Dear colleagues,

We run a chain of family restaurants and want a robot waiter: a standing figure on wheels that carries a tray of dishes from the kitchen to the table along magnetic tape, speaks to the guests and drives back. It should help out at busy hours and please the children. We need 150 a year, all for our own rooms. It should be a middle-priced machine.

The tape is already laid, 30 mm wide and 1.2 mm thick, with coded 125 kHz cards in the floor at the tables. Aisles are 900 mm wide, and at the tables there is a clear circle of 1.3 m to turn in. Lamps hang at 1.9 m. The figure's face should show above seated guests. Floors are level tile with lips of up to 1.5 mm, and are mopped every night.

A load is up to 10 kg of dishes, on a flat area of at least 450 x 250 mm, between 0.9 and 1.2 m above the floor. The robot should notice when a dish of 400 g has been taken. Guests will lean on the tray: 200 N down on a corner of its rim mustn't bend anything or tip the robot.

On a free aisle it should do at least 0.4 m/s. Children run about, so it has to slow down near people and stop without hurting them. The emergency stop must follow IEC 60204-1 and work even when the software hangs.

One charge has to last eight hours at a mean draw of 50 W. Our chargers give 24 V and have three-pin XLR plugs.

Two people must be able to lift it into a van, so 65 kg is the limit. Our own fitters do the repairs in the restaurant with hand tools. They must get at fuses, batteries and drives there, and buy the parts that wear from ordinary dealers.

Kind regards,
Head of operations

# The design

**Reach against a narrow aisle**

The tray must stand well forward for guests to reach it, while the base must fit a 900 mm aisle. I make the base 748 mm across and put the tray's middle 325 mm ahead of the wheel axle. Its front rim is then 499 mm ahead, and turning on the spot sweeps a circle of about 1.11 m. The worst load is a guest's 200 N on a front corner, 495 mm ahead and 220 mm to the side, on top of 100 N of dishes.

**Arms that don't move**

Driven arms could set the tray down. Their shoulders would have to hold 100 N x 0.34 m = 34 N m all shift, and 136 N m when a guest leans. Guests can take the dishes themselves, so the arms are fixed.

Each arm holds a bent 25 x 25 x 2 mm steel tube. The lean puts 210 N x 0.51 m + 50 N x 0.34 m = 124 N m into one of them: 124,000 / 1,230 = 101 MPa, where S235 yields at 235. The arms bolt to a shoulder bar on two spine tubes. If one spine took the whole 136 N m, the section through its screw hole would see about 133 MPa. Below the waist, a mast of four tubes leads down to the base.

A load-bearing shell would save this frame, but then every cracked panel is a structural repair. With the frame, panels are only covers.

The tray stands on four load cells on a 4 mm aluminium carrier. The lean puts about 261 N on one cell, which stands 600 N. The carrier bends over its front post: 261 N x 82 mm / 225 mm³ = 95 MPa. The pegs that locate the tray have 0.5 mm of play all round, so that they take no weight off the cells. These give 0.1 mV/N together, or 0.39 mV for a 400 g dish.

**A tall figure that mustn't sway**

If the driven wheels carried the weight and the castors were sprung, each millimetre that a front castor gives would drop the tray's rim by 499 / 224 = 2.2 mm. If all six wheels were rigid, a hollow under a driven wheel would leave it hanging. So four unsprung castors carry the body, and each drive unit slides on two posts and is pressed down by springs.

The front castors stand 252 mm ahead and touch the floor 224 mm ahead when rolling forward. I expect 52 kg, centred about 26 mm behind the axle. The righting moment is 510 N x 0.250 m, less 222 N x 0.224 m from the sprung wheels and 98 N x 0.101 m from the dishes: 68 N m. The lean asks for 200 N x 0.271 m = 54 N m. Eight nylon feet, 6 mm off the floor and outside the castors, catch it if it rocks further.

**Enough pull, enough grip**

A 25 W motor at 3,000 rpm with a 20:1 gearhead turns a 106 mm tyre at 150 rpm, or 0.83 m/s. The controller holds travel to 0.5 m/s. Rolling takes about 608 N x 0.02 = 12 N, and the rated torque gives 2 x 1.47 / 0.053 = 55 N.

The lip is harder. A 75 mm castor wheel needs 0.29 of its load to climb 1.5 mm. Even with all 386 N of castor load on one pair that is 113 N, against 132 N at peak torque. Each tyre bears two springs of 40 N and the unit's own 31 N, 111 N in all, so peak pull needs a friction of 0.6. With the unit 9 mm down, the springs give 20 N each and grip falls to about 71 N a tyre times friction.

The wheel runs on its own two sealed 6201 bearings, so the gearhead passes only torque.

**Finding the tape, and not hurting a child**

A magnetic guide bar rides 25 mm above the floor. Steel close by would disturb it, so its bracket is aluminium, and the chassis nose and the bumper hoop are stainless. A card reader behind it identifies the table.

Two ultrasonic heads look out of the skirt 340 mm up. A third hangs under the tray, about 260 mm behind its front rim, so that its 250 mm blind zone ends under the tray. Within 1 m of an obstacle the robot creeps at 0.1 m/s. A contact edge round the base stands 6 mm proud of the hem. From creeping speed, braking with 110 N stops 69 kg (7 kg more than I expect laden) in 3.1 mm plus the delay; from 0.5 m/s it takes 78 mm and 0.31 s.

The emergency stop breaks the drive relay's coil circuit directly. A capacitor delays the relay so that the drivers brake first: stop category 1. The stop lasts 0.31 s, after up to 0.045 s for the watchdog, so the relay holds for at least 0.45 s; 0.35 s would fall just short. A watchdog opens the same circuit if the controller hangs.

**A skin for 150 figures a year**

Injection moulds as large as a skirt would never pay back at this volume. The large shells are 3 mm ABS, heat-formed over one-sided tools, routed and painted. This asks for halves without undercuts, and for edges trimmed after forming. Hands, ear caps, collar and shoulder caps are small and hollow, and are printed in PA12. Ribs and bulkheads are laser-cut ABS, which bonds to the shells.

Brackets and decks are laser-cut, most of them folded; the frame is sawn and welded tube, and pillars and hubs are turned. Against mop water the chassis is powder-coated, the motor brackets are zinc-plated and the bearings sealed.

**A shift on one charge**

Two 12 V, 22 Ah lead-acid blocks hold 528 Wh at their 20-hour rating, perhaps 490 over eight hours, and the shift takes 400. Lithium would be lighter, but here 12.6 kg low in the base helps it stand, and any dealer has these blocks. The XLR socket sits on the rear castor bridge behind a window in the hem, so no lead ties the hem.

Each motor's lead lies in a loop under the middle deck, which takes up the 14 mm of suspension travel. One loom climbs the mast, and the leads for hands and tray run inside the arm tubes.

**Built from the floor up, opened from behind**

Drive units drop on to the chassis, and the middle deck closes over them with the castors. Mast, electrics, hem, trunk frame, arms, trunk and head follow. The skirt and the batteries go on late, because they come off most often.

Four screws open the hatch to fuse, breaker and main board. Six release the skirt's back for the batteries. With both skirt halves off, the hem lifts up the mast; a motor leaves through a window in the chassis.

**Check against the brief**

- Aisle, turning circle, lamps: met as drawn, at 748 of 900 mm, 1.11 of 1.3 m and 1,650 of 1,900 mm. The wider base and the tray's contact edge, both asked for below, add to the first two, which are to be checked again. The eyes are at 1,501 mm, above seated guests.
- Tray: met, with about 496 x 302 mm flat (450 x 250 asked) at 1,024 mm (900 to 1,200). Noticing a 400 g dish is to be tested.
- 200 N lean: arm tubes, spines and carrier hold by calculation. Their welds and bolted joints, the ABS tray and the tipping margin of 14 N m are to be tested. The mast and the plates at its ends must still be worked out. The carrier's corner sinks by 2 to 3 mm, so the printed fingertips lie 4 mm below it; at 1 mm it would press on them.
- Speed: met, 0.5 m/s against 0.4. Lips of 1.5 mm: met by calculation on a dry floor, to be tested on a wet one and with the ballast asked for below.
- Tape and cards: not shown. The guide bar must be tried on the laid tape from 25 mm, and the reader on the cards from 27 mm, in its window in the steel chassis.
- 24 V and XLR: met, but the wiring of the chargers' third pin is to be checked, since the robot uses it as an interlock. Speech: a voice module and a 3 W loudspeaker are there, but it faces backward; if guests at the tray can't hear it in a full room, it must move to the front.
- Eight hours: met with new batteries if the mean stays at 50 W, which is to be tested. Below about four fifths of their capacity they no longer last the shift, and such deep daily discharge makes them a wearing part.
- Mass: 52 kg estimated, up to 58 kg with wider base and ballast, of 65 allowed, to be weighed.
- Emergency stop: category 1 by design, to be tested.
- Stopping for people: missed at the tray, to be tested below it, on a wet floor too, as braking needs a friction of 110 / 222 = 0.5. The tray's rim leads the contact edge by 125 mm, so up there only the ultrasonic heads protect a child. A second contact edge, in the same stop circuit, must run round the tray's rim. Still to be worked out are a lead that doesn't disturb the load cells, and a place for the head under the tray from which it doesn't take the edge for an obstacle.
- Repairs: access is met, though a new hem needs the trunk off. Wearing parts from dealers: missed for tyres and rubber stops, which are made to drawing; batteries, castors, gearmotors, bearings and bushes are standard, and the guide posts are 10 mm linear shafts, which dealers cut to length and tap. Catalogue wheels and buffers must replace the drawn ones, and the drive units be fitted to their sizes. The wheels may be no larger than 106 mm: at 125 mm the peak pull falls to 132 N x 106 / 125 = 112 N, too little for the lips.
- Mopping: open. Guide bar, card reader and infrared sensors sit 14 to 27 mm above the floor, so types with proven splash protection must be specified.
- Price: not costed; this must be done for 150 a year, and the buyer asked for a figure.

Other weak spots stay open. Braking with the full 132 N and dishes would ask for about 132 N x 0.54 m = 71 N m, slightly over the 68, and the front feet might touch. So the drivers brake with 110 N at most, yet still pull with 132 N at the lips: 110 N x 0.54 m = 59 N m, or 66 with the 12 N of rolling, which is near enough to 68 to need a test. A sideways push at the shoulders lifts castors from about 40 N; it then leans on the feet, and I estimate that it tips near 115 N. Children will push it, so this is missed: it needs a wider base and ballast low down; how much must be worked out within the 900 mm aisle and 6 kg for both together, and a push test must show whether it is enough. With 6 kg more, a lip takes up to 0.29 x (386 N + 59 N) = 129 N, so close to the 132 N at peak torque that it must be tried fully laden. On an uneven floor one of the four unsprung castors can hang; if full glasses spill when it rocks over a lip, one castor bridge must pivot. There is no holding brake, so it can't park on a ramp.

The model that follows doesn't have the tray's contact edge, the wider base and ballast, the catalogue wheels and buffers, or the splash-protected sensors yet, and its release waits for all of them.

design.py (build123d, millimetres) builds the pieces and their assembly, and ends with product, the parts list, where each made piece names the folder of its shop programs. Its other words: bodies: what moves as one, the first standing still; joins: how the copies of a body hold; joints: a tree, each at 0 in the pose drawn; stops: copies that meet at the end of a range; couples: gears, screws, belts and cables; rolls: how it runs on the floor; springs: their two ends; cables: drawn only; order: each copy with the way it comes from, and how far; show: about six seconds of the product at work; along: threaded on before the wire is fixed; carries: the load of its use; yearly: how many are made in a year; spec: the ratings, loads, sizes and flows of such a product; drives: what moves each axis; tools: tool points with their payload; unit: two parts of one bought reducer or screw. Part 1 of 4:

FILE: design.py
"""Tray-carrying waiter robot: a fixed figure on a sprung two-wheel base that follows magnetic tape.

Millimetres and degrees. The robot faces -Y; its left hand is at +X; the origin is on the floor between the wheels.
"""

import functools
import math
from itertools import pairwise

from build123d import *


# ---------------------------------------------------------------- shells
WALL = 3
DRAFT = 2                   # of the forming tools
TRIM = 6                    # a half shell is formed this far past its seam, and trimmed
BOND = 0.2                  # glue line
SEAM = 0.8                  # gap round a cover
BUTT = 0.15                 # a half shell is trimmed this far short of its seam
WASHER_T = 1                # rubber washers save the paint under the screws of a cover
RIB = 6                     # bulkheads and seam ribs

HEM_R, HEM_Z = 368, 43      # lower edge
EDGE_R, EDGE_Z, EDGE_H = 374, 25, 16    # the dark rim under it, a safety edge
HEM_TOP_R, HEM_TOP_Z = 296, 283
HEM_EDGE_R = 10
HEM_OPENING_R = 245
HEM_NOTCH_W, HEM_NOTCH_Y = 170, 272     # for the batteries
SKIRT_Z, WAIST_Z = 265, 960
SKIRT_PROFILE = [(311, SKIRT_Z - 4 * TRIM), (268, 470), (202, 700), (144, 870), (118, WAIST_Z + 2 * TRIM)]  # radius, height
SKIRT_CAP_T, SKIRT_FLOAT = 5, 1         # the skirt hangs on the waist plate by its caps, free of the trunk
SKIRT_TOP = WAIST_Z - SKIRT_FLOAT
SEAL_W, SEAL_T = 8, 5                   # foam tape in the lap of skirt and hem
STRIP_HALF, STRIP_Z0, STRIP_Z1, SEAM_SCREW_Z = 24, 300, 930, (330, 595, 860)    # behind the skirt's side seams
SONAR_TURN, SONAR_Z, SONAR_D = 8, 340, 18                   # M18 x 1, level, painted like the skirt
SONAR_HOLE, SONAR_SINK, SONAR_SEAT_D, SONAR_SEAT_L = 21.5, 0.5, 34, 14
HATCH_W, HATCH_Z0, HATCH_Z1 = 240, 315, 695
HATCH_GAP, HATCH_OPENING_R, HATCH_WINDOW_R = 1.5, 4.5, 15
HATCH_LAP, HATCH_SCREW_IN, HATCH_FRAME_WALL = 20, 11, 4
CHARGE_Z, CHARGE_WINDOW = 140, 25   # the charger's plug goes through the hem
PANEL_HOLE, INSERT_HOLE = 16.2, 5   # for a 16 mm switch and an M4 insert

TRUNK_TOP, WAIST_HALF_DEPTH = 1348, 106
# height, half width, then depth and half width of the flat for the front and for the back
TRUNK_ROWS = [
    (945, 112, 106, 40, 106, 38), (985, 112, 106, 40, 106, 40), (1030, 114, 106, 44, 106, 54), (1060, 119, 106, 48, 106, 68),
    (1110, 129, 116, 52, 106, 84), (1165, 141, 128, 55, 106, 97), (1183, 145, 133, 56, 106, 99), (1198, 148, 124, 60, 106, 99),
    (1245, 154, 99, 70, 106, 99), (1295, 154, 72, 80, 106, 98), (1322, 153, 57, 86, 106, 96), (1342, 149, 45, 88, 98, 92),
    (TRUNK_TOP, 133, 30, 84, 82, 84), (TRUNK_TOP, 124, 22, 80, 72, 78)]
TRUNK_FULL = 2.3
BIB_Z, BIB_CREASE_Z = 1008, 1183
BIB_HALF, BIB_TOP_HALF, BIB_R = 57, 96, 8

FRAME_Y = 15.5              # plane of the shoulders
SHOULDER_Z, ARM_X = 1274, 200
SHOULDER_GAP, SHOULDER_FULL = 3, 5      # of the arm's opening round the flange
FOREARM_Z, ELBOW_R, WRIST_Y = 978, 60, -265
# way along the arm from the shoulder, half depth, width outward and inward
ARM_ROWS = [(-52, 8, 12, 30), (-52, 24, 24, 39), (-42, 43, 40, 44), (-18, 53, 47, 45), (18, 53, 47, 45), (60, 48, 41, 42), (150, 43, 38, 38), (205, 38, 35, 35),
            (240, 41, 39, 38), (283, 44, 40, 39), (325, 37, 38, 38), (400, 33, 37, 37), (480, 30, 34, 34), (565, 26, 31, 31)]
ARM_FULL = 2.8
CAP_X, CAP_SIZE, CAP_FULL = 155, (96, 98), 3        # the shoulder's cap comes up to the trunk
CAP_BORE = (90, 80)
ELBOW_FORMER_WAY, WRIST_FORMER_WAY = 197, 515
HAND_TOP, HAND_TIP_Y, HAND_WALL = 1005, -442, 2             # 4 below the carrier, whose corner sinks by 2 to 3 under a leaning guest
# y, shift toward the body, width, underside, top, fullness
HAND_ROWS = [(WRIST_Y, 0, 63, 951, 1005, 2.7), (-300, 3, 68, 952, HAND_TOP, 2.8), (-340, 8, 80, 954, HAND_TOP, 3), (-385, 12, 83, 957, HAND_TOP, 3.4),
             (-420, 14, 78, 966, HAND_TOP, 3.6), (HAND_TIP_Y, 15, 68, 975, HAND_TOP, 3.6)]
FINGER_PITCH = 18
BUTTON_X, BUTTON_Z = 180, 992

NECK_D, NECK_Z, NECK_TOP = 114, 1312, 1416
COLLAR_D, COLLAR_Z, COLLAR_TILT, COLLAR_EDGE_R, PRINT_WALL = 142, 1358, 17, 8, 2
HEAD_TOP, HEAD_WIDEST_Z, HEAD_BOTTOM = 1650, 1535, 1384
HEAD_HALF, FACE_DEPTH, NAPE_DEPTH = 104, 112, 106.2
CROWN_FULL, JAW_FULL, CHIN_FULL, NAPE_FULL, FACE_FULL = 2.7, 2.3, 4.5, 2.8, 2.3
# left half of the visor's edge: brow, temple, flank, cheek, lobe, side of the nose, nose
VISOR_EDGE = [(0, 1547), (97, 1533), (90, 1490), (74, 1452), (48, 1451), (24, 1460), (0, 1465)]
VISOR_WALL, VISOR_LAP, VISOR_BACK_Y = 2, 10, -30
EYE_X, EYE_Z, EYE_W, EYE_H = 39, 1501, 30, 42
EAR_Y, EAR_Z, EAR_D, EAR_X, EAR_EDGE_R = 14, 1505, 104, 114, 18
EAR_PEG_Y, EAR_PEG_D, EAR_BULB_D, EAR_HOLE = 20, 6.4, 7.6, 9

TRAY_Y, TRAY_Z, TRAY_RIM_Z, TRAY_HANDLE_Z = -325, 1020, 1050, 1072
TRAY_W, TRAY_D, TRAY_CORNER_R = 508, 314, 23                # the floor, outside
TRAY_FLARE, TRAY_WALL, TRAY_FLOOR_R = 29, 4, 10
TRAY_RIM_R = 2                                              # the outer edge is at a child's face height
HANDLE_FOOT, HANDLE_CROWN, HANDLE_R = 105, 62, 40           # half lengths of the raised grip
HANDLE_SLOT_L, HANDLE_SLOT_H, HANDLE_SLOT_Z = 110, 18, 1050

# ---------------------------------------------------------------- the back
BACK_Y = WAIST_HALF_DEPTH
SCREEN_Z, SCREEN_W, SCREEN_H, SCREEN_CUT_W, SCREEN_CUT_H = 1196, 192, 140, 170, 126     # 8-inch touch panel
SCREEN_SCREWS = [(x, SCREEN_Z + z) for x in (-90, 90) for z in (-45, 45)]
STOP_AT, STOP_HOLE = (-42, 1090), 22.3                      # IEC 60947-5-1 panel hole
POWER_AT, POWER_HOLE = (42, 1090), 19.2
SPEAKER_Z, SPEAKER_D, SPEAKER_HOLE = 1036, 50, 3
SPEAKER_HOLES = [(0, SPEAKER_Z)] + [(r * math.cos(k * math.tau / n), SPEAKER_Z + r * math.sin(k * math.tau / n)) for r, n in ((8, 6), (16, 12)) for k in range(n)]

# ---------------------------------------------------------------- chassis
CLEAR = {3: 3.4, 4: 4.5, 5: 5.5, 6: 6.6}                    # clearance holes, ISO 273
CHASSIS_Z, CHASSIS_T, MIDDLE_T, DECK_T = 20, 4, 5, 3
CLINCH = {4: (5.4, 7.9, 2), 6: (8.7, 11, 4)}                # self-clinching nuts: shank and hole, across, high
RIVET_NUT = {4: (6, 8, 5), 5: (7, 9.5, 6)}                  # flush rivet nuts: body and hole, length as set, thread
STANDOFF_HOLE, PRESSED_STANDOFF_L = 4.2, 10                 # self-clinching, M3
PILLAR_L, PILLAR_D, END_THREAD = 146, 14, 15
CHASSIS_TOP = CHASSIS_Z + CHASSIS_T
DECK_Z = CHASSIS_TOP + PILLAR_L
DECK_TOP = DECK_Z + MIDDLE_T


def corners(x, y):
    return [(x, y), (-x, y), (-x, -y), (x, -y)]


def pair(x, y):
    return [(x, y), (-x, y)]


# quarters: four arms sideways and two backward reach the hoop, the nose does so in front, and a castor swings in each bay
NOSE_ROOT_Y = 175
CHASSIS_SIDE = [(150, 130), (205, 130), (370, 118), (370, 94), (205, 88), (205, 46), (98, 46), (98, 0)]
CHASSIS_REAR = [(0, 175), (98, 175), (98, 370), (128, 370), (128, 150), *CHASSIS_SIDE]
CHASSIS_FRONT = [(0, NOSE_ROOT_Y), (100, NOSE_ROOT_Y), *CHASSIS_SIDE]
NOSE_EDGE, NOSE_WINDOWS = [(56, -NOSE_ROOT_Y), (56, -285), (92, -322), (92, -370)], [(-225, (64, 70)), (-319, (80, 42))]
HOOP_R, HOOP_T, HOOP_H, HOOP_HOLE = 361, 3, 25, 5
SKID_D, SKID_H, SKID_STUD = 20, 14, 8                       # anti-tip feet, 6 clear of the floor and outside the castors all round
SKIDS, NOSE_SKIDS = corners(325, 107) + pair(113, 320), pair(65, -330)
NOSE_STRUTS, REAR_STRUTS = pair(45, -276), pair(113, 229)   # they lead the load of the feet up into the bridges
DECK_SIDE = [(130, 215), (205, 140), (205, 0)]
DECK_REAR, DECK_FRONT = [(0, 272), (124, 272), *DECK_SIDE], [(0, 315), (56, 315), *DECK_SIDE]
PILLARS = corners(110, 125)
DECK_HOLE = 64
SERVICE_Y, SERVICE_WINDOW = 112, (130, 96)                  # a motor comes out through the chassis
FRONT_CASTOR, REAR_CASTOR = (140, -252), (200, 205)         # the front pair stands far forward, against the laden tray and braking
CASTOR_H, CASTOR_WHEEL, CASTOR_TRAIL, CASTOR_PLATE_T = 100, 75, 28, 2.5
CASTOR_HOLES = corners(23, 23)
BRIDGE_HALF, BRIDGE_FOOT, BRIDGE_SCREW_Y, BRIDGE_SCREW_IN, BRIDGE_OVER, BRIDGE_END_H = 37, 63, 54, 14, 32, 16
BRIDGE_H, BRIDGE_FOOT_X, BRIDGE_NOSE_X = DECK_Z - CASTOR_H, 122, DECK_FRONT[1][0]      # half lengths of the feet; the foremost is short, to clear the hem
STRUT_L = CASTOR_H - CHASSIS_TOP
CHARGE_Y, CHARGE_HOLE, CHARGE_SCREWS = 322, 24, [(-9.5, 12), (9.5, -12)]    # XLR socket, D-size cut-out
CHARGE_HALF, CHARGE_FOOT, CHARGE_W, CHARGE_FEET = 40, 64, 36, pair(55, CHARGE_Z)
CHARGE_FOOT_Y = REAR_CASTOR[1] + BRIDGE_HALF + DECK_T
GUIDE_Y, GUIDE_HALF, GUIDE_TOP, GUIDE_FOOT_Y, GUIDE_FOOT_HALF = -300, 80, 58, -265, 28
GUIDE_FEET = pair(15, -278)
BAR_L, BAR_Z, BAR_H, BAR_T = 160, 25, 25, 17                # magnetic guide bar
BAR_SCREWS = [(x, 42) for x in (-60, 60)]
INFRARED_X, INFRARED_Y, INFRARED_Z, INFRARED_SCREWS = 245, -215, 14, (38, 49)
INFRARED_FOOT_Y, INFRARED_FEET, INFRARED_BRACKET_W = -92, (-101, -117), 24
READER_Y, READER_WINDOW, READER_SIZE = -115, (110, 70), (80, 50, 16)
READER_PLATE_HOLES, READER_HOLES = corners(66, 20), [(-30, 0), (30, 0)]

# ---------------------------------------------------------------- drive units; x is measured outward
TRACK, WHEEL_D, TYRE_W, RIM_D = 480, 106, 32, 88
AXLE_Z, RATIO, DROOP, BUMP = WHEEL_D / 2, 20, 9, 5          # the castors carry the body; the springs only give grip
GEAR_X, GEAR_OFFSET, GEAR_SIDE, GEAR_L, GEAR_PCD, GEAR_BOSS = 160, 15, 80, 45, 94, 26   # 80 mm gearhead, four M5 on a 94 circle
MOTOR_FLANGE, MOTOR_D, MOTOR_L, ENCODER_D, ENCODER_L = 8, 62, 78, 40, 18
SHAFT_D, KEY, KEY_L, KEY_SEAT = 12, 4, 14, 2.5              # DIN 6885 A 4 x 4
BRACKET_T, BRACKET_HALF, BRACKET_REACH, BRACKET_TOP, BRACKET_TONGUE = 4, 85, 40, 120, 42
POST_X, POST_Y, POST_D = 185, 66, 10
BUSH_D, BUSH_L, BUSH_FLANGE_D, BUSH_FLANGE = 16, 10, 22, 3  # ISO 2795
BUFFER_T, SLEEVE_D, SLEEVE_WALL = 3, 13.7, 2
BRACKET_LOW = CHASSIS_TOP + BUFFER_T + DROOP + BUSH_FLANGE
SPRING_Z = BRACKET_TOP + BUSH_FLANGE
SPRING_WIRE, SPRING_D, SPRING_COILS, SPRING_L, SPRING_FREE = 1.8, 20, 8, DECK_Z - SPRING_Z, 65      # 2.2 N/mm, 40 N as fitted
BEARING_D, BEARING_W = 32, 10                               # 6201
HOUSING_X = GEAR_X + BRACKET_T
HOUSING_D, HOUSING_L, HOUSING_FLANGE_D, HOUSING_FLANGE, HOUSING_PCD, SPIGOT_D, SPIGOT_L = 40, 55, 62, 8.5, 51, 34, 3
SUNK_D = 11.2                                               # head of an ISO 10642 M5
BEARING_X = 195
CIRCLIP_X = BEARING_X + 2 * BEARING_W
CIRCLIP_GROOVE_D, CIRCLIP_GROOVE_W = 33.7, 1.3              # DIN 472, 32 x 1.2
WHEEL_WASHER_T, LOCK_WASHER_T = 2, 0.5
AXLE_X, SOCKET_D, SOCKET_DEPTH, COLLAR_ON_AXLE = 165, 22, 21, 17
KEYWAY_TO, RELIEF_D, RELIEF_W = SHAFT_D / 2 + 1.8, 16.4, 3  # the socket's blind keyway runs out in a groove
HUB_L, HUB_BOSS_D, HUB_NOSE_D, RIM_T = 22, 24, 18, 5
GEAR_KEY_X, WHEEL_KEY_X = 175, 226
GEAR_SCREWS = corners(*[GEAR_PCD / 2 / math.sqrt(2)] * 2)
HOUSING_SCREWS = corners(*[HOUSING_PCD / 2 / math.sqrt(2)] * 2)

# ---------------------------------------------------------------- decks and frame
BATTERY_Y, BATTERY, BATTERY_PLAY = 176, (77, 181, 167), 2.5     # 12 V 22 Ah blocks, side by side; a case may be 2 larger
BATTERY_POLE = (-26, 80)
CUSHION_WALL, CUSHION_L, CUSHION_GAP = 9, 60, 6
BATTERY_X, BATTERY_POST_X = BATTERY[0] / 2, BATTERY[0] + CUSHION_GAP + PILLAR_D / 2
THIN, TRAY_SIDE, TRAY_HALF, STRAP_W, STRAP_Y = 1.5, 22, 100, 24, 212     # the strap's screws stand behind the top deck
PAD_SIZE, PAD_T, PAD_GAP = (120, 20), 12, 8
LINER_SIZE, LINER_T = (150, 15), 4
DRIVER_AT, DRIVER_SIZE, DRIVER_HOLES = [(138, 0), (-138, 0)], (84, 64, 30), corners(37, 24)
STAY_FOOT_R, STAY_SCREW_R, STAY_R, STAY_TIP_R, HEM_SCREW_R, STAY_W, STAY_PITCH = 205, 217, 240, 280, 265, 44, 24
STAY_ANGLES = (45, 135, 225, 315)
SHELF_Z, SHELF_HALF, SHELF_END, SHELF_WALL_TOP, SHELF_SCREW_Z = 515, 95, 194, 676, (548, 595)
SHELF_SLOT_Z, SHELF_SLOT_L, SHELF_SLOT_H = 570, 76, 40
RAIL_Z, RAIL_L, RAIL_SCREW_X = 648, 170, 78                 # EN 60715 rail, 35 x 7.5
FUSE_X, BREAKER_X, SENSE_X, RELAY_X, GROUND_X, RESISTOR_X = -58, -34, -19, 0, 34, 62
MODULE_W, MODULE_H, MODULE_D = 18, 80, 62
PCB_T, BOARD_R, BOARD_HOLE, STANDOFF_L = 1.6, 3, 3.2, 8
MAIN_Y, MAIN_SIZE, MAIN_HOLES = 138, (146, 100), corners(68, 45)
VOICE_Z, VOICE_SIZE, VOICE_HOLES = 1138, (104, 130), corners(47, 60)
EYE_SIZE, EYE_HOLES, EYE_BRACKET_Y, EYE_BRACKET_HALF, EYE_FOOT, EYE_BRACKET_T = (36, 66), [(0, -28), (-12, 28)], -68, 60, 84, 2
EYE_FOOT_Y, EYE_WINDOW, EYE_WINDOW_Z = RIB / 2 + EYE_BRACKET_T, (130, 90), 1508
EYE_FEET = [(x, EYE_Z + z) for x, z in corners(76, 18)]
# sockets on the boards, from each board's middle
MAIN_PLUGS = {"right infrared": (-52, -42), "right driver": (-39, -42), "right encoder": (-24, -42), "reader": (-9, -42), "guide": (7, -42),
              "left encoder": (24, -42), "left driver": (39, -42), "left infrared": (52, -42), "loom": (0, -30),
              "right sonar": (-25, -30), "left sonar": (25, -30), "edge": (-40, -24), "supply": (-48, 42), "sense": (-11, 42), "relay": (0, 42), "charger": (20, 42)}
VOICE_PLUGS = {"loom": (0, -57), "stop": (-38, -44), "speaker": (0, -44), "power": (38, -44), "screen": (-36, 45), "right dish": (-22, 45), "sonar": (20, 45), "left dish": (38, 45),
               "right hand": (-33, 57), "right eye": (-9, 57), "left eye": (9, 57), "left hand": (33, 57)}
EYE_PLUG = (6, 28)

TUBE, MAST_WALL, FRAME_WALL, YOKE_WALL, TUBE_R = 25, 1.5, 2, 3, 3       # the yoke: shoulder bar, stubs and neck tube
MAST_X, MAST_Y, FOOT_SIZE, FOOT_T, FOOT_SCREWS = 55, 45, (184, 160), 4, corners(81, 69)
MAST_AT, SHELF_Y = corners(MAST_X, MAST_Y), MAST_Y + TUBE / 2
WAIST_R, WAIST_SCREWS, WAIST_SPACER_D, LOOM_Y, LOOM_HOLE = 108, corners(24, 76), 16, -22, 26
LOOM_D, LOOM_CLIP_Z, LEAD_D, CLIP_FOOT = 8, (680, 840), 5, 2
MAST_Z = DECK_TOP + FOOT_T
WAIST_SPACER_T = SKIRT_CAP_T + SKIRT_FLOAT
WAIST_PLATE_Z = WAIST_Z - WAIST_SPACER_T - FOOT_T
BASE_HALF, BASE_TONGUE, BASE_FRONT_TOP, BASE_BACK_TOP = 66, 34, 1034, 998
BAND_SCREWS, BIB_SCREWS = [(x, 986) for x in (-20, 20)], [(x, 1022) for x in (-20, 20)]
SPINE_X, SPINE_Z, BULKHEAD_SCREW_Z = 40, WAIST_Z + DECK_T, (1055, 1232)
BAR_HALF, FLANGE_T, ARM_FLANGE_T, FLANGE_H, FLANGE_W, FLANGE_R, FLANGE_BORE = 170, 5, 8, 46, 78, 10, 18
FLANGE_SCREW_Y = 30                                         # far enough before and behind the frame's tubes for a driver of 30
FLANGE_SCREWS, FLANGE_DOWELS = corners(14, FLANGE_SCREW_Y), [(0, -FLANGE_SCREW_Y), (0, FLANGE_SCREW_Y)]
DOWEL_D, DOWEL_L, DOWEL_SEAT, DOWEL_HOLE, LEAD_IN = 6, 12, 5.98, 6.1, 0.5   # ISO 2338: pressed into the arm, sliding in the shoulder
BAR_BOTTOM, BAR_TOP = SHOULDER_Z - TUBE / 2, SHOULDER_Z + TUBE / 2
BAR_CABLE_X, CABLE_HOLE, NECK_CABLE_Z, NECK_TUBE_TOP = 14, 14, 1299, 1582   # JST plugs, XH of three pins and PH of four, pass the grommets
SPACER_L, BACK_SCREWS = 75, [(x, SHOULDER_Z) for x in (-80, 80)]
HEAD_SCREW_Z, DRIVER_HOLE = (1445, 1568), 9
HOOK_X, HOOK_Z, HOOK_H, HOOK_DROP = 60, 1232, 9, 4
STUB_X, STUB_L = BAR_HALF + FLANGE_T + ARM_FLANGE_T, 33
GUSSET_HALF, GUSSET_H, GUSSET_TOE = 66, 66, 8
NOTCH_W, NOTCH_DEPTH = TUBE + 2, FRAME_Y + TUBE / 2 + 1    # in the trunk's back, for the shoulder bar
ARM_BEND_R, ARM_TUBE_END, TRAY_POST_Y, TRAY_POST_D, TRAY_POST_WALL = 3 * TUBE, -385, (-288, -368), 10, 2
BUMPER_D, BUMPER_T, CARRIER_T, CARRIER_SIZE, CARRIER_WINDOW, CARRIER_SLOT = 10, 2, 4, (470, 280), (290, 190), 11
DISH_CABLE_AT, DISH_CABLE_HOLE, DISH_SENSOR_D, DISH_SENSOR_T, DISH_BODY_T, DISH_TAB = (204, -85), 16, 20, 5, 3.5, 8
HIGH_SONAR_Y, HIGH_SONAR_Z, HIGH_SONAR_LEAD_Y = -238, 972, -201     # under the tray, whose front rim lies at the end of its blind zone
SONAR_BRACKET_W, SONAR_BRACKET_LOW, SONAR_FOOT_Y, SONAR_FEET = 44, HIGH_SONAR_Z - 15, -212, pair(14, -220)
TRAY_GAP = DISH_SENSOR_T + BUMPER_T
CARRIER_Z = TRAY_Z - TRAY_GAP - CARRIER_T
BUMPERS, PEGS = corners(220, 125), corners(120, 118)
PEG_D, PEG_PLAY, PEG_INSERT = 14, 0.5, 6                    # M5 insert; the play keeps the pegs from taking weight off the sensors
PEG_L = TRAY_GAP + CARRIER_T + PEG_PLAY


# ================================================================ sculpted skins
LOW = (Align.CENTER, Align.CENTER, Align.MIN)
HIGH = (Align.CENTER, Align.CENTER, Align.MAX)
FAR = 2000


def tan(degrees):
    return math.tan(math.radians(degrees))


def faired(rows):
    """Rows on a smooth curve through the polygon of the given ones; straight runs stay straight."""
    for _ in range(2):
        inner = [tuple(p + f * (q - p) for p, q in zip(a, b)) for a, b in pairwise(rows) for f in (0.25, 0.75)]
        rows = [rows[0], *inner[1:-1], rows[-1]]
    return rows


def superellipse(angle, full):
    c, s = math.cos(angle), math.sin(angle)
    r = (abs(c) ** full + abs(s) ** full) ** (-1 / full)
    return r * c, r * s


def half_skin(rows, full, place, wall, closed):
    """One side of a shell as a solid, lying wall under the outside.

    rows: (way along, half width, depth above the seam, half width of the flat). place(way, across, height) puts a point into the robot.
    closed: the ends (0, -1) at which the skin turns over into a cap.
    """
    steps, lean = 9, tan(DRAFT)
    middle, reach = (rows[0][0] + rows[-1][0]) / 2, (rows[-1][0] - rows[0][0]) / 2

    def spot(row, angle):
        way, half, depth, flat = row
        c, s = superellipse(angle, full)
        height = (depth + TRIM) * s - TRIM
        return Vector(way, flat + (half - flat - lean * height) * c, height)

    wires = []
    for i, row in enumerate(rows):
        before, after, points = rows[max(i - 1, 0)], rows[min(i + 1, len(rows) - 1)], []
        for k in range(steps + 1):
            angle = math.pi / 2 * k / steps
            round_way = spot(row, angle + 0.001) - spot(row, angle - 0.001) if k < steps else Vector(0, -1, 0)
            p = spot(row, angle) - round_way.cross(spot(after, angle) - spot(before, angle)).normalized() * wall
            if i in (0, len(rows) - 1):
                p.X = row[0] + (wall if i == 0 else -wall) * ((0 if i == 0 else -1) in closed)
            if k == 0:
                p.Z = -TRIM
            points.append((p.X - lean * p.Z * (p.X - middle) / reach, p.Y, p.Z))
        one, other = ([place(w, side * a, h) for w, a, h in points] for side in (1, -1))
        if row[3]:
            over = (other[-1] - one[-1]).normalized()
            rise, fall = (q[1] * 4 - q[0] * 3 - q[2] for q in (one, other))
            marks, level = list(range(steps + 1)), over * (one[-1] - one[-2]).length
            edges = [Edge.make_spline(one, [rise / 2, level], parameters=marks, scale=False), Edge.make_line(one[-1], other[-1]),
                     Edge.make_spline(other[::-1], [level, fall / -2], parameters=marks, scale=False)]
        else:
            edges = [Edge.make_spline(one + other[-2::-1], parameters=list(range(2 * steps + 1)))]
        wires.append(Wire([*edges, Edge.make_line(other[0], one[0])]))
    return Solid.make_loft(wires)


@functools.cache
def trunk_skin(side, wall=0):
    """side: -1 the front, 1 the back."""
    rows = faired([(*r[:2], *(r[2:4] if side < 0 else r[4:6])) for r in TRUNK_ROWS])
    return half_skin(rows, TRUNK_FULL, lambda z, x, h: Vector(x, side * h, z), wall, closed=(-1,))


@functools.cache
def head_skin(side, wall=0):
    """An egg with a forward chin. side: -1 the face, 1 the back."""
    depth, low_full = (FACE_DEPTH, CHIN_FULL) if side < 0 else (NAPE_DEPTH, NAPE_FULL)
    rows = []
    for k in range(-14, 15):
        u = math.sin(math.radians(88 * k / 14))
        z = HEAD_WIDEST_Z + u * (HEAD_TOP - HEAD_WIDEST_Z if u > 0 else HEAD_WIDEST_Z - HEAD_BOTTOM)
        swell = lambda full: math.sqrt(1 - abs(u) ** full)
        rows.append((z, HEAD_HALF * swell(CROWN_FULL if u > 0 else JAW_FULL), (depth + TRIM) * swell(CROWN_FULL if u > 0 else low_full) - TRIM, 0))
    return half_skin(rows, FACE_FULL, lambda z, x, h: Vector(x, side * h, z), wall, closed=(0, -1))


UPPER_ARM = SHOULDER_Z - FOREARM_Z - ELBOW_R    # straight length of the upper arm's centre line
ELBOW_Y = FRAME_Y - ELBOW_R


def on_arm(way, across=0, x=ARM_X):
    """A point of the left arm: down the upper arm, round the elbow, forward along the forearm."""
    turn = min(max((way - UPPER_ARM) / ELBOW_R, 0), math.pi / 2)
    down, forward = min(way, UPPER_ARM), max(way - UPPER_ARM - ELBOW_R * math.pi / 2, 0)
    return Vector(x, ELBOW_Y + (ELBOW_R + across) * math.cos(turn) - forward, SHOULDER_Z - down - (ELBOW_R + across) * math.sin(turn))


@functools.cache
def arm_skin(side, wall=0):
    """Half of the left arm with its shoulder cap. side: 1 the outer half, -1 the inner."""
    rows = faired([(way, half, outward if side > 0 else inward, 0) for way, half, outward, inward in ARM_ROWS])
    return half_skin(rows, ARM_FULL, lambda way, across, h: on_arm(way, across, ARM_X + side * h), wall, closed=(0,))


def under_flank(flank, count, wall):
    """Points (r, z) that lie wall under the flank of a bell, up to the underside of its flat top."""
    points = [flank @ (k / count) + (flank % (k / count)).cross(Vector(0, 1, 0)) * wall for k in range(count + 1)]
    way, top = flank % 1, (flank @ 1).Z - wall
    points[-1] += way * ((top - points[-1].Z) / way.Z)
    return [(p.X, p.Z) for p in points]


HEM_SLOPE = (HEM_R - HEM_TOP_R) / (HEM_TOP_Z - HEM_Z)


@functools.cache
def hem_skin(wall=0):
    (foot_r, foot_z), (top_r, top_z) = under_flank(Edge.make_line((HEM_R + 2 * TRIM * HEM_SLOPE, 0, HEM_Z - 2 * TRIM), (HEM_TOP_R, 0, HEM_TOP_Z)), 1, wall)
    with BuildPart() as cone:
        with Locations((0, 0, foot_z)):
            Cone(foot_r, top_r, top_z - foot_z, align=LOW)
        fillet(cone.edges().group_by(Axis.Z)[-1], HEM_EDGE_R - wall)
    return cone.part


def skirt_rings(wall=0):
    return under_flank(Edge.make_spline([(r, 0, z) for r, z in SKIRT_PROFILE]), 12, wall)


@functools.cache
def skirt_skin(wall=0):
    """The bell, drawn on past its rim and its waist."""
    with BuildPart() as bell:
        for r, z in skirt_rings(wall):
            with BuildSketch(Plane.XY.offset(z)):
                Circle(r)
        loft()
    return bell.part


@functools.cache
def tray_skin(wall=0):
    """The tray's dish, upside up, drawn on past its rim."""
    inset = wall * (1 / math.cos(math.radians(TRAY_FLARE)) - tan(TRAY_FLARE))
    with BuildPart() as dish:
        with BuildSketch(Plane.XY.offset(TRAY_Z + wall)):
            with Locations((0, TRAY_Y)):
                RectangleRounded(TRAY_W - 2 * inset, TRAY_D - 2 * inset, TRAY_CORNER_R - inset)
        extrude(amount=TRAY_HANDLE_Z + 2 * TRIM - TRAY_Z - wall, taper=-TRAY_FLARE)
        fillet(dish.edges().group_by(Axis.Z)[0], TRAY_FLOOR_R - wall)
    return dish.part


# ---------------------------------------------------------------- outlines that are routed in the shells, as (x, z) unless said
def bib_outline(gap=0):
    with BuildSketch() as bib:
        flare = (BIB_TOP_HALF - BIB_HALF) / (TRUNK_TOP - BIB_CREASE_Z)
        half = [(BIB_HALF + gap, BIB_Z - gap), (BIB_HALF + gap, BIB_CREASE_Z), (BIB_TOP_HALF + gap + 20 * flare, TRUNK_TOP + 20)]
        Polygon(*half, *[(-x, z) for x, z in half[::-1]], align=None)
        fillet(bib.vertices().group_by(Axis.Y)[0], BIB_R + gap)
        fillet(bib.vertices().filter_by_position(Axis.Y, BIB_CREASE_Z - 1, BIB_CREASE_Z + 1), 60)
    return bib.sketch


def visor_outline():
    brow, temple, flank, cheek, lobe, nose_side, nose = VISOR_EDGE
    across = lambda p: (-p[0], p[1])
    with BuildSketch() as window:
        with BuildLine():
            ThreePointArc(across(temple), brow, temple)
            ThreePointArc(across(nose_side), nose, nose_side)
            for flip in (lambda p: p, across):
                ThreePointArc(flip(temple), flip(flank), flip(cheek))
                ThreePointArc(flip(cheek), flip(lobe), flip(nose_side))
        make_face()
        fillet([v for v in window.vertices() if abs(abs(v.X) - temple[0]) < 0.1], 9)
        fillet([v for v in window.vertices() if abs(abs(v.X) - cheek[0]) < 0.1], 16)
    return window.sketch


def hatch_outline(grow=0, corner=0):
    with BuildSketch() as hatch:
        with Locations((0, (HATCH_Z0 + HATCH_Z1) / 2)):
            Rectangle(HATCH_W + 2 * grow, HATCH_Z1 - HATCH_Z0 + 2 * grow)
        if corner:
            fillet(hatch.vertices(), corner)
    return hatch.sketch


def shoulder_opening():
    """As (y, z), about the shoulder's axis."""
    return oval(FLANGE_W + 2 * SHOULDER_GAP, FLANGE_H + 2 * SHOULDER_GAP, SHOULDER_FULL)


def hem_opening():
    """As (x, y)."""
    with BuildSketch() as opening:
        Circle(HEM_OPENING_R)
        Rectangle(HEM_NOTCH_W, HEM_NOTCH_Y, align=(Align.CENTER, Align.MIN))
        fillet([v for v in opening.vertices() if v.Y > 1], 8)
    return opening.sketch


def handle_outline():
    """As (y, z): all that stays of the tray, seen from its end."""
    with BuildSketch() as end:
        half = [(TRAY_D, TRAY_Z - 5), (TRAY_D, TRAY_RIM_Z), (HANDLE_FOOT, TRAY_RIM_Z), (HANDLE_CROWN, TRAY_HANDLE_Z)]
        with Locations((TRAY_Y, 0)):
            Polygon(*half, *[(-y, z) for y, z in half[::-1]], align=None)
        fillet([v for v in end.vertices() if abs(v.X - TRAY_Y) < TRAY_D - 1], HANDLE_R)
        with Locations((TRAY_Y, HANDLE_SLOT_Z)):
            SlotOverall(HANDLE_SLOT_L, HANDLE_SLOT_H, mode=Mode.SUBTRACT)
    return end.sketch


def oval(width, height, full):
    with BuildSketch() as section:
        with BuildLine():
            Spline(*[(width / 2 * c, height / 2 * s) for c, s in (superellipse(k * math.pi / 12, full) for k in range(24))], periodic=True)
        make_face()
    return section.sketch


def eye_outline():
    with BuildSketch() as eyes:
        with Locations((-EYE_X, EYE_Z), (EYE_X, EYE_Z)):
            SlotOverall(EYE_H, EYE_W, rotation=90)
    return eyes.sketch


def facing(y):
    """A plane across Y whose own x and y are the robot's X and Z; it looks forward."""
    return Plane.XZ.offset(-y)


def beside(x):
    """A plane across X whose own x and y are the robot's Y and Z."""
    return Plane.YZ.offset(x)


def on_skin(skin, inside, way):
    """Where a line from inside leaves a skin; Z points outward."""
    point, normal = max(skin.find_intersection_points(Axis(inside, way)), key=lambda hit: hit[0].dot(Vector(way)))
    return Plane(point, x_dir=Vector(0, 0, 1).cross(normal), z_dir=normal).location


@functools.cache
def hatch_screw_places():
    half_w, half_h = HATCH_W / 2 - HATCH_SCREW_IN, (HATCH_Z1 - HATCH_Z0) / 2 - HATCH_SCREW_IN
    return [on_skin(skirt_skin(), (x, 0, (HATCH_Z0 + HATCH_Z1) / 2 + z), (0, 1, 0)) for x, z in corners(half_w, half_h)]


@functools.cache
def sonar_places():
    """On the skirt; Z looks out level."""
    ahead = on_skin(skirt_skin(), (0, 0, SONAR_Z), (0, -1, 0)).position
    return [Rot(0, 0, s * SONAR_TURN) * Pos(ahead) * Rot(90, 0, 0) for s in (1, -1)]


@functools.cache
def seam_screw_places(sides=((1, 1), (-1, 1))):
    """sides: the signs of x and y. The screws are in the back half."""
    return [on_skin(skirt_skin(), (0, v * STRIP_HALF / 2, z), (u, 0, 0)) for u, v in sides for z in SEAM_SCREW_Z]


@functools.cache
def ear_peg_places():
    return [on_skin(head_skin(1), (0, EAR_PEG_Y, EAR_Z), (s, 0, 0)) for s in (1, -1)]


def across_arm(way, x=ARM_X):
    """A plane across an arm; Z points toward the hand."""
    return Plane(on_arm(way, 0, x), x_dir=(1, 0, 0), z_dir=on_arm(way + 1) - on_arm(way))


def cut_of(skin, plane):
    """The outline of a skin in a plane, in that plane's coordinates."""
    return plane.to_local_coords(section(skin, plane, mode=Mode.PRIVATE).faces().sort_by(SortBy.AREA)[-1])


# ================================================================ shells; most are built where they stand, about the robot's origin
def make_hem():
    with BuildPart() as hem:
        add(hem_skin())
        split(bisect_by=Plane.XY.offset(HEM_Z), keep=Keep.TOP)
        add(hem_skin(WALL), mode=Mode.SUBTRACT)
        extrude(Plane.XY.offset(HEM_TOP_Z) * hem_opening(), 2 * WALL, both=True, mode=Mode.SUBTRACT)
        with Locations((0, 0, HEM_TOP_Z)), PolarLocations(HEM_SCREW_R, 4, STAY_ANGLES[0]):
            Hole(CLEAR[5] / 2, 2 * WALL)
        with Locations(facing(HEM_R - HEM_SLOPE * (CHARGE_Z - HEM_Z))), Locations((0, CHARGE_Z)):
            Hole(CHARGE_WINDOW / 2, 4 * WALL)
    return hem.part


def skirt_half(side):
    """Both halves come off with the rest of the robot standing."""
    with BuildPart() as half:
        with Locations((0, side * (FAR / 2 + BUTT), SKIRT_Z)):
            Box(FAR, FAR, SKIRT_TOP - SKIRT_Z, align=LOW)
        add(skirt_skin(), mode=Mode.INTERSECT)
        add(skirt_skin(WALL), mode=Mode.SUBTRACT)
    return half.part


def make_skirt_front():
    with BuildPart() as front:
        add(skirt_half(-1))
        with Locations(*sonar_places()):
            Hole(SONAR_HOLE / 2, 3 * WALL)
    return front.part


def make_sonar_seat():
    """Bonded behind the sloping skirt, it holds a sensor level between head and nut. z = 0 is in the skirt's outside.."""
    with BuildPart() as seat:
        Cylinder(SONAR_SEAT_D / 2, SONAR_SEAT_L, align=HIGH)
        add(sonar_places()[0].inverse() * skirt_skin(WALL + BOND), mode=Mode.INTERSECT)
        with Locations((0, 0, -SONAR_SINK)):
            Cylinder(SONAR_HOLE / 2 - BOND, SONAR_SEAT_L - SONAR_SINK, align=HIGH)
        Hole(SONAR_D / 2 + 0.15, SONAR_SEAT_L)
    return seat.part


def make_skirt_back():
    """It comes off for the batteries."""
    with BuildPart() as back:
        add(skirt_half(1))
        extrude(facing(0) * hatch_outline(HATCH_GAP, HATCH_OPENING_R), FAR, dir=(0, 1, 0), mode=Mode.SUBTRACT)
        with Locations(*seam_screw_places()):
            Hole(CLEAR[5] / 2, 2 * WALL)
    return back.part


STRIP_HOLES = ((1, 1), (1, -1))


def make_seam_strip():
    """Bonded behind a side seam, in the front half. It has holes on both sides of the seam, so that it serves left and right.."""
    with BuildPart() as strip:
        with Locations((FAR / 2, 0, STRIP_Z0)):
            Box(FAR, 2 * STRIP_HALF, STRIP_Z1 - STRIP_Z0, align=LOW)
        add(skirt_skin(WALL + BOND), mode=Mode.INTERSECT)
        add(skirt_skin(WALL + BOND + HATCH_FRAME_WALL), mode=Mode.SUBTRACT)
        with Locations(*seam_screw_places(STRIP_HOLES)):
            Hole(INSERT_HOLE / 2, 4 * WALL)
    return strip.part


def make_skirt_cap():
    """Bonded into the top of a half."""
    r = Plane(on_skin(skirt_skin(WALL), (0, 0, SKIRT_TOP), (0, 1, 0))).origin.Y
    (x, y), seat = WAIST_SCREWS[0], WAIST_SPACER_D / 2 + 0.5
    with BuildPart() as cap:
        with BuildSketch() as outline:
            Circle(round(r, 1))
            RectangleRounded(2 * (x + seat), 2 * (y + seat), seat, mode=Mode.SUBTRACT)
            split(bisect_by=Plane.XZ.offset(-BUTT), keep=Keep.BOTTOM)
            chamfer([v for v in outline.vertices().group_by(Axis.Y)[0] if abs(v.X) < r / 2], 4)
        extrude(amount=SKIRT_CAP_T)
    return cap.part


def make_skirt_seal():
    """Foam tape on the hem, which the skirt's rim squeezes by a third.."""
    low, up = Vector(HEM_R - HEM_SLOPE * (SKIRT_Z + 1 - HEM_Z), SKIRT_Z + 1), Vector(-HEM_SLOPE, 1).normalized()
    out = Vector(up.Y, -up.X) * SEAL_T
    with BuildPart() as seal:
        with BuildSketch(Plane.XZ):
            Polygon(low, low + out, low + out + up * SEAL_W, low + up * SEAL_W, align=None)
        revolve(axis=Axis.Z)
    return seal.part


def make_hatch():
    """Service hatch for fuse, breaker and main board, flush in the back of the skirt."""
    with BuildPart() as hatch:
        extrude(facing(0) * hatch_outline(), FAR, dir=(0, 1, 0))
        add(skirt_skin(), mode=Mode.INTERSECT)
        add(skirt_skin(WALL), mode=Mode.SUBTRACT)
        with Locations(*hatch_screw_places()):
            Hole(CLEAR[5] / 2, 2 * WALL)
    return hatch.part


def make_hatch_frame():
    """The recessed flange, bonded behind the opening."""
    with BuildPart() as frame:
        extrude(facing(0) * hatch_outline(HATCH_LAP), FAR, dir=(0, 1, 0))
        add(skirt_skin(WALL + BOND), mode=Mode.INTERSECT)
        add(skirt_skin(WALL + BOND + HATCH_FRAME_WALL), mode=Mode.SUBTRACT)
        extrude(facing(0) * hatch_outline(-HATCH_LAP, HATCH_WINDOW_R), FAR, dir=(0, 1, 0), mode=Mode.SUBTRACT)
        split(bisect_by=facing(round(frame.part.bounding_box().min.Y + 12)), keep=Keep.BOTTOM)      # the upper corners are clipped
        with Locations(*hatch_screw_places()):
            Hole(INSERT_HOLE / 2, 4 * WALL)
    return frame.part


@functools.cache
def trunk_half(side):
    with BuildPart() as half:
        with Locations((0, side * (FAR / 2 + BUTT), WAIST_Z + BOND)):
            Box(FAR, FAR, FAR, align=LOW)
        add(trunk_skin(side), mode=Mode.INTERSECT)
        add(trunk_skin(side, WALL), mode=Mode.SUBTRACT)
    return half.part


def make_trunk_front():
    """Waistband and both straps, round the chest opening."""
    with BuildPart() as front:
        add(trunk_half(-1))
        extrude(facing(TRIM) * bib_outline(SEAM), FAR, dir=(0, -1, 0), mode=Mode.SUBTRACT)
        with Locations(facing(-WAIST_HALF_DEPTH)), Locations(*BAND_SCREWS):
            Hole(CLEAR[4] / 2, 2 * WALL)
    return front.part


def make_chest_cover():
    """The bib. It comes off for the trunk's screws and the voice board."""
    with BuildPart() as cover:
        extrude(facing(TRIM) * bib_outline(), FAR, dir=(0, -1, 0))
        add(trunk_half(-1), mode=Mode.INTERSECT)
        with Locations((0, 0, SHOULDER_Z)):
            Cylinder(COLLAR_D / 2 + SEAM, FAR, align=LOW, mode=Mode.SUBTRACT)
        with Locations(facing(-WAIST_HALF_DEPTH)), Locations(*BIB_SCREWS):
            Hole(CLEAR[4] / 2, 2 * WALL)
    return cover.part


def make_trunk_back():
    """Its openings are."""
    with BuildPart() as back:
        add(trunk_half(1))
        with Locations((0, 0, TRUNK_TOP - 20)):
            Cylinder(COLLAR_D / 2 + SEAM, FAR, align=LOW, mode=Mode.SUBTRACT)
        with Locations((0, 0, SHOULDER_Z)):
            Box(FAR, 2 * NOTCH_DEPTH, NOTCH_W, mode=Mode.SUBTRACT)
        with BuildSketch(facing(BACK_Y)):
            with Locations((0, SCREEN_Z)):
                RectangleRounded(SCREEN_CUT_W, SCREEN_CUT_H, 4)
            for spots, d in (([STOP_AT], STOP_HOLE), ([POWER_AT], POWER_HOLE), (SCREEN_SCREWS, CLEAR[3]), (SPEAKER_HOLES, SPEAKER_HOLE), (BAND_SCREWS + BACK_SCREWS, CLEAR[4])):
                with Locations(*spots):
                    Circle(d / 2)
        extrude(amount=3 * WALL, both=True, mode=Mode.SUBTRACT)
    return back.part


def make_trunk_bulkhead():
    """Bonded into the front half."""
    edge = cut_of(trunk_skin(-1, WALL + BOND), facing(-RIB / 2))
    with BuildPart() as bulkhead:
        with BuildSketch():
            add(edge)
            split(bisect_by=Plane.XZ.offset(-SPINE_Z - 8), keep=Keep.BOTTOM)
            with Locations((0, BAR_BOTTOM + 50)):
                RectangleRounded(COLLAR_D + 6, 108, 8, mode=Mode.SUBTRACT)
            with Locations((-98, 1175), (98, 1175)):
                SlotOverall(120, 54, rotation=90, mode=Mode.SUBTRACT)
            with Locations((0, WAIST_Z)):
                RectangleRounded(164, 2 * (BASE_FRONT_TOP + 6 - WAIST_Z), 20, mode=Mode.SUBTRACT)
            with Locations(*[(x, HOOK_Z + HOOK_DROP / 2) for x in (-HOOK_X, HOOK_X)]):
                Rectangle(RIB + 0.8, HOOK_H + HOOK_DROP + 1.2, mode=Mode.SUBTRACT)
        extrude(amount=RIB)
        with Locations((0, 0, RIB)):
            with Locations(*[(x, z) for x in (-SPINE_X, SPINE_X) for z in BULKHEAD_SCREW_Z]):
                Hole(CLEAR[4] / 2)
            with Locations((0, VOICE_Z)), Locations(*VOICE_HOLES):
                Hole(1.5)           # M3
    return bulkhead.part


def make_cover_hook():
    """Bonded to the chest cover; its nose goes through the bulkhead and drops behind it. Drawn as (y, z)."""
    chest = cut_of(trunk_skin(-1, WALL + BOND), beside(HOOK_X))
    low, high, back = HOOK_Z - HOOK_H / 2, HOOK_Z + HOOK_H / 2, RIB / 2 + 0.1
    with BuildPart() as hook:
        with BuildSketch():
            Polygon((-130, low - 12), (-60, low - 12), (-40, low), (-40, high), (-70, high + 28), (-130, high + 28), align=None)
            add(chest, mode=Mode.INTERSECT)
            Polygon((-40, low), (back, low), (back, low - HOOK_DROP / 2), (back + 1, low - HOOK_DROP), (back + 6, low - HOOK_DROP), (back + 8, low), (back + 8, high - 3),
                    (back + 5, high), (-40, high), align=None)
        extrude(amount=RIB)
    return hook.part


@functools.cache
def arm_half(side):
    with BuildPart() as half:
        with Locations((ARM_X + side * (FAR / 2 + BUTT), WRIST_Y + BOND + FAR / 2, SHOULDER_Z)):
            Box(FAR, FAR, FAR)
        add(arm_skin(side), mode=Mode.INTERSECT)
        add(arm_skin(side, WALL), mode=Mode.SUBTRACT)
        if side < 0:
            extrude(beside(ARM_X) * Pos(FRAME_Y, SHOULDER_Z) * shoulder_opening(), -60, mode=Mode.SUBTRACT)
    return half.part


def mirrored(left):
    with BuildPart() as right:
        add(left)
        mirror(about=Plane.YZ, mode=Mode.REPLACE)
    return right.part


def make_left_arm_outer():
    return arm_half(1)


def make_left_arm_inner():
    return arm_half(-1)


def make_right_arm_outer():
    return mirrored(arm_half(1))


def make_right_arm_inner():
    return mirrored(arm_half(-1))


def make_arm_rib():
    """Backs the seam of the two arm halves and seats them on the shoulder stub. Drawn as (y, z)."""
    edge = cut_of(arm_skin(1, WALL + BOND), beside(ARM_X + RIB / 2))
    with BuildPart() as rib:
        with BuildSketch():
            add(edge)
            split(bisect_by=Plane.YZ.offset(WRIST_Y + 20), keep=Keep.TOP)
            with BuildLine():
                FilletPolyline((FRAME_Y, BAR_BOTTOM + 4), (FRAME_Y, FOREARM_Z), (WRIST_Y, FOREARM_Z), radius=ARM_BEND_R)
            trace(line_width=TUBE + 5, mode=Mode.SUBTRACT)
            with Locations((FRAME_Y, SHOULDER_Z)):
                Rectangle(TUBE + 2 * BOND, TUBE + 2 * BOND, mode=Mode.SUBTRACT)
        extrude(amount=RIB)
    return rib.part


def arm_former(way):
    """Half a bulkhead. A pair closes round the arm tube, beside the rib, so that a push on the shell bears straight on the steel.."""
    edge = cut_of(arm_skin(1, WALL + BOND), across_arm(way + RIB))
    with BuildPart() as former:
        with BuildSketch():
            add(edge)
            split(bisect_by=Plane.YZ.offset((RIB + BOND) / 2), keep=Keep.TOP)
            RectangleRounded(TUBE + 2 * BOND, TUBE + 2 * BOND, TUBE_R + BOND, mode=Mode.SUBTRACT)
        extrude(amount=RIB)
    return former.part


def make_elbow_former():
    return arm_former(ELBOW_FORMER_WAY)


def make_wrist_former():
    return arm_former(WRIST_FORMER_WAY)


def make_shoulder_cap():
    """Carries the arm's round shoulder on to the trunk and covers the flanges. Its X is the shoulder's axis."""
    with BuildPart() as cap:
        extrude(beside(CAP_X) * oval(*CAP_SIZE, CAP_FULL), ARM_X - CAP_X, dir=(1, 0, 0))
        extrude(beside(CAP_X) * oval(*CAP_BORE, CAP_FULL), ARM_X - CAP_X, dir=(1, 0, 0), mode=Mode.SUBTRACT)
        add(Pos(0, -FRAME_Y, -SHOULDER_Z) * arm_skin(-1, -BOND / 2), mode=Mode.SUBTRACT)
    return cap.part

@functools.cache
def hand_skin(wall=0):
    sections = [facing(y) * Pos(ARM_X - shift, (low + top) / 2) * oval(width - 2 * wall, top - low - 2 * wall, full) for y, shift, width, low, top, full in HAND_ROWS]
    with BuildPart() as hand:
        loft(sections)
        if wall:
            split(bisect_by=facing(WRIST_Y - wall), keep=Keep.TOP)
            split(bisect_by=facing(HAND_TIP_Y + wall), keep=Keep.BOTTOM)
    return hand.part


@functools.cache
def make_left_hand():
    """Palm up, with the lit button between the fingertips."""
    _, _, width, low, top, full = HAND_ROWS[0]
    spigot = facing(WRIST_Y) * Pos(ARM_X, FOREARM_Z) * oval(width - 2 * WALL - 3, top - low - 2 * WALL - 3, full - 0.2)
    fingers_x = ARM_X - HAND_ROWS[-2][1]
    with BuildPart() as hand:
        add(hand_skin())
        fillet(hand.faces().sort_by(Axis.Y)[0].edges(), 3)
        with Locations(*[(fingers_x + k * FINGER_PITCH, HAND_TIP_Y + 30, low) for k in (-1, 0, 1)]):
            grooves = Box(2.5, 90, 2 * (BUTTON_Z - 12 - low), mode=Mode.PRIVATE)
        add(grooves.cut(hand_skin(0.8)), mode=Mode.SUBTRACT)
        extrude(spigot, 10, dir=(0, 1, 0))
        add(hand_skin(HAND_WALL), mode=Mode.SUBTRACT)
        with BuildSketch(Plane.XY.offset(HAND_TOP + 1)):        # open under the carrier, for the button's nut
            with Locations((fingers_x, (HAND_TIP_Y + ARM_TUBE_END) / 2 + 1)):
                RectangleRounded(48, 50, 6)
        extrude(amount=-10, mode=Mode.SUBTRACT)
        with BuildSketch(facing(WRIST_Y)):
            with Locations((ARM_X, FOREARM_Z)):
                RectangleRounded(TUBE + 2 * BOND, TUBE + 2 * BOND, TUBE_R + BOND)
            with Locations((ARM_X - 19, FOREARM_Z), (ARM_X + 19, FOREARM_Z)):      # the powder runs out
                Circle(3.5)
        extrude(amount=12, both=True, mode=Mode.SUBTRACT)
        with Locations(*[(ARM_X, y, HAND_TOP + 1) for y in TRAY_POST_Y]):
            Hole(TRAY_POST_D / 2 + 0.15, 12)
        with Locations(facing(HAND_TIP_Y)), Locations((BUTTON_X, BUTTON_Z)):
            Hole(PANEL_HOLE / 2, 2 * HAND_WALL)
    return hand.part


def make_right_hand():
    return mirrored(make_left_hand())


def make_collar():
    """Stands on the shoulder bar, closes the trunk's opening and carries the neck. Its inside is."""
    slant = Plane.XY.rotated((COLLAR_TILT, 0, 0))

    def drum(wall):
        with BuildPart() as body:
            with Locations((0, 0, BAR_TOP - COLLAR_Z)):
                Cylinder(COLLAR_D / 2 - wall, 200, align=LOW)
            split(bisect_by=slant.offset(-wall), keep=Keep.BOTTOM)
            fillet(body.faces().filter_by(GeomType.PLANE).sort_by(Axis.Z)[-1].edges(), COLLAR_EDGE_R - wall)
        return body.part

    with BuildPart() as collar:
        add(drum(PRINT_WALL))
        with Locations((0, 0, NECK_Z - COLLAR_Z - PRINT_WALL)):
            Cylinder(NECK_D / 2 + 0.2 + PRINT_WALL, 200, align=LOW, mode=Mode.SUBTRACT)
        room = collar.part
        add(drum(0), mode=Mode.REPLACE)
        add(room, mode=Mode.SUBTRACT)
        with Locations((0, 0, NECK_Z - COLLAR_Z)):
            Cylinder(NECK_D / 2 + 0.2, 200, align=LOW, mode=Mode.SUBTRACT)
            with Locations((0, FRAME_Y)):
                Box(TUBE + 0.6, TUBE + 0.6, 20, mode=Mode.SUBTRACT)
            with Locations((0, -27)):
                Hole(23, 10)
            with Locations((-34, 16), (34, 16)):
                Hole(14, 10)
    return collar.part


def make_neck():
    with BuildPart() as neck:
        with BuildSketch():
            Circle(NECK_D / 2)
            Circle(NECK_D / 2 - WALL, mode=Mode.SUBTRACT)
        extrude(amount=NECK_TOP - NECK_Z)
    return neck.part


def head_half(side):
    with BuildPart() as half:
        add(head_skin(side))
        split(bisect_by=facing(side * BUTT), keep=Keep.TOP if side < 0 else Keep.BOTTOM)
        add(head_skin(side, WALL), mode=Mode.SUBTRACT)
        with Locations((0, 0, NECK_TOP + 10)):
            Cylinder(NECK_D / 2 + SEAM, 100, align=HIGH, mode=Mode.SUBTRACT)
    return half.part


def make_head_front():
    with BuildPart() as face:
        add(head_half(-1))
        extrude(facing(0) * visor_outline(), FAR, dir=(0, -1, 0), mode=Mode.SUBTRACT)
    return face.part


def make_head_back():
    with BuildPart() as back:
        add(head_half(1))
        with Locations(facing(NAPE_DEPTH)), Locations((0, HEAD_WIDEST_Z)):
            Hole(CLEAR[4] / 2, 2 * WALL)
        with Locations(*ear_peg_places()):
            Hole(EAR_HOLE / 2, 2 * WALL)
    return back.part


def make_visor():
    """Dark acrylic, bonded behind the face; the eyes shine through two windows."""
    low, high = VISOR_EDGE[4][1] - VISOR_LAP, VISOR_EDGE[0][1] + VISOR_LAP
    with BuildPart() as visor:
        with Locations((0, VISOR_BACK_Y - 100, low)):
            Box(FAR, 200, high - low, align=LOW)
        add(head_skin(-1, WALL + BOND), mode=Mode.INTERSECT)
        add(head_skin(-1, WALL + BOND + VISOR_WALL), mode=Mode.SUBTRACT)
        extrude(facing(0) * eye_outline(), FAR, dir=(0, -1, 0), mode=Mode.SUBTRACT)
    return visor.part


FILTER_UNDER = WALL + VISOR_WALL + 2 * BOND


def make_eye_filter():
    """Red diffusing acrylic behind both eye windows."""
    with BuildPart() as strip:
        with Locations((0, -100, EYE_Z)):
            Box(2 * EYE_X + EYE_W + 14, 200, EYE_H + 14)
        add(head_skin(-1, FILTER_UNDER), mode=Mode.INTERSECT)
        add(head_skin(-1, FILTER_UNDER + VISOR_WALL), mode=Mode.SUBTRACT)
    return strip.part


def make_head_bulkhead():
    """Bonded into the face and screwed to the neck tube."""
    edge = cut_of(head_skin(-1, WALL + BOND), facing(-RIB / 2))
    with BuildPart() as bulkhead:
        with BuildSketch():
            add(edge)
            split(bisect_by=Plane.XZ.offset(-NECK_TOP - BOND), keep=Keep.BOTTOM)
            with Locations((0, EYE_WINDOW_Z)):      # the eyes come out backward on their bracket
                RectangleRounded(*EYE_WINDOW, 5, mode=Mode.SUBTRACT)
        extrude(amount=RIB)
        with Locations((0, 0, RIB)):
            with Locations(*[(0, z) for z in HEAD_SCREW_Z]):
                Hole(INSERT_HOLE / 2)
            with Locations(*EYE_FEET):
                Hole(1.5)           # M3
    return bulkhead.part


@functools.cache
def make_left_ear():
    """A round cap over the head's seam; its rim follows the head. It pulls off its grommet, so that the head opens."""
    def cap(wall):
        with BuildPart() as body:
            with BuildSketch(beside(EAR_X - wall)):
                with Locations((EAR_Y, EAR_Z)):
                    Circle(EAR_D / 2 - wall)
            extrude(amount=-40)
            fillet(body.edges().group_by(Axis.X)[-1], EAR_EDGE_R - wall)
        return body.part

    with BuildPart() as ear:
        add(cap(0))
        add(cap(PRINT_WALL), mode=Mode.SUBTRACT)
        for side in (-1, 1):
            add(head_skin(side, -BOND).split(facing(0), Keep.TOP if side < 0 else Keep.BOTTOM), mode=Mode.SUBTRACT)
        seat, r, bulb, lip = Plane(ear_peg_places()[0]), EAR_PEG_D / 2, EAR_BULB_D / 2, -WALL - 1.5
        with BuildPart(mode=Mode.PRIVATE) as peg:
            with BuildSketch(Plane.XZ):
                Polygon((0, lip - 5), (r - 1, lip - 5), (bulb, lip - 1.5), (r, lip), (r, 2), (r + 2, 4), (r + 2, 20), (0, 20), align=None)
            revolve(axis=Axis.Z)
        add((seat * peg.part).split(beside(EAR_X - PRINT_WALL / 2), Keep.BOTTOM))
    return ear.part


def make_right_ear():
    return mirrored(make_left_ear())


def trimmed_tray():
    with BuildPart() as tray:
        add(tray_skin())
        extrude(beside(0) * handle_outline(), FAR, both=True, mode=Mode.INTERSECT)
        add(tray_skin(TRAY_WALL), mode=Mode.SUBTRACT)
    return tray.part


def tray_rim(tray):
    """The outer edge of rim and grips."""
    outside = tray_skin().shell()
    return [edge for face in tray.faces() if face.normal_at().Z > 0.8 for edge in face.edges()
            if (edge @ 0.5).Z > TRAY_RIM_Z - 1 and outside.distance_to(edge @ 0.5) < 0.01]


def make_tray():
    with BuildPart() as tray:
        add(trimmed_tray())
        fillet(tray_rim(tray.part), TRAY_RIM_R)
    return tray.part


def make_tray_peg():
    """Bonded under the tray, with the carrier as the jig. A thumb screw in its end catches under the carrier."""
    with BuildPart() as peg:
        Cylinder(PEG_D / 2, PEG_L, align=LOW)
        chamfer(peg.edges().group_by(Axis.Z)[0], 1)
        Hole(PEG_INSERT / 2)
    return peg.part


# ================================================================ chassis and frame
def folded(line, t, r=None):
    """The section of a sheet, t thick, along a middle line with square bends of inner radius r (t if left out)."""
    line, r = [Vector(*p) for p in line], r or t
    ways = [(b - a).normalized() for a, b in pairwise(line)]
    lefts = [Vector(-w.Y, w.X) * t / 2 for w in ways]
    shifts = [lefts[0], *(a + b for a, b in pairwise(lefts)), lefts[-1]]
    with BuildSketch() as sheet:
        Polygon(*[p - s for p, s in zip(line, shifts)], *[p + s for p, s in zip(line, shifts)][::-1], align=None)
        for p, shift, (a, b) in zip(line[1:], shifts[1:], pairwise(ways)):
            inward = shift * a.cross(b).Z
            fillet(sheet.vertices().sort_by_distance(p + inward)[0], r)
            fillet(sheet.vertices().sort_by_distance(p - inward)[0], r + t)
    return sheet.sketch


def hat(half, height, foot, t):
    """A hat section on y = 0: half and height inside, feet out to foot."""
    right = [(half + t / 2, height + t / 2), (half + t / 2, t / 2), (foot, t / 2)]
    return folded([(-x, y) for x, y in right[::-1]] + right, t)


def symmetric(rear, front=None):
    """A whole outline from its rear quarter, which runs from the Y axis to the X axis, and its front quarter, drawn likewise, if that differs."""
    half = rear[1:-1] + [(x, -y) for x, y in (front or rear)[-2:0:-1]]
    return [(-x, y) for x, y in half] + half[::-1]


def turned(x, y, degrees):
    c, s = math.cos(math.radians(degrees)), math.sin(math.radians(degrees))
    return x * c - y * s, x * s + y * c


def bridge_holes(front_foot_x):
    return pair(front_foot_x - BRIDGE_SCREW_IN, -BRIDGE_SCREW_Y) + pair(BRIDGE_FOOT_X - BRIDGE_SCREW_IN, BRIDGE_SCREW_Y)
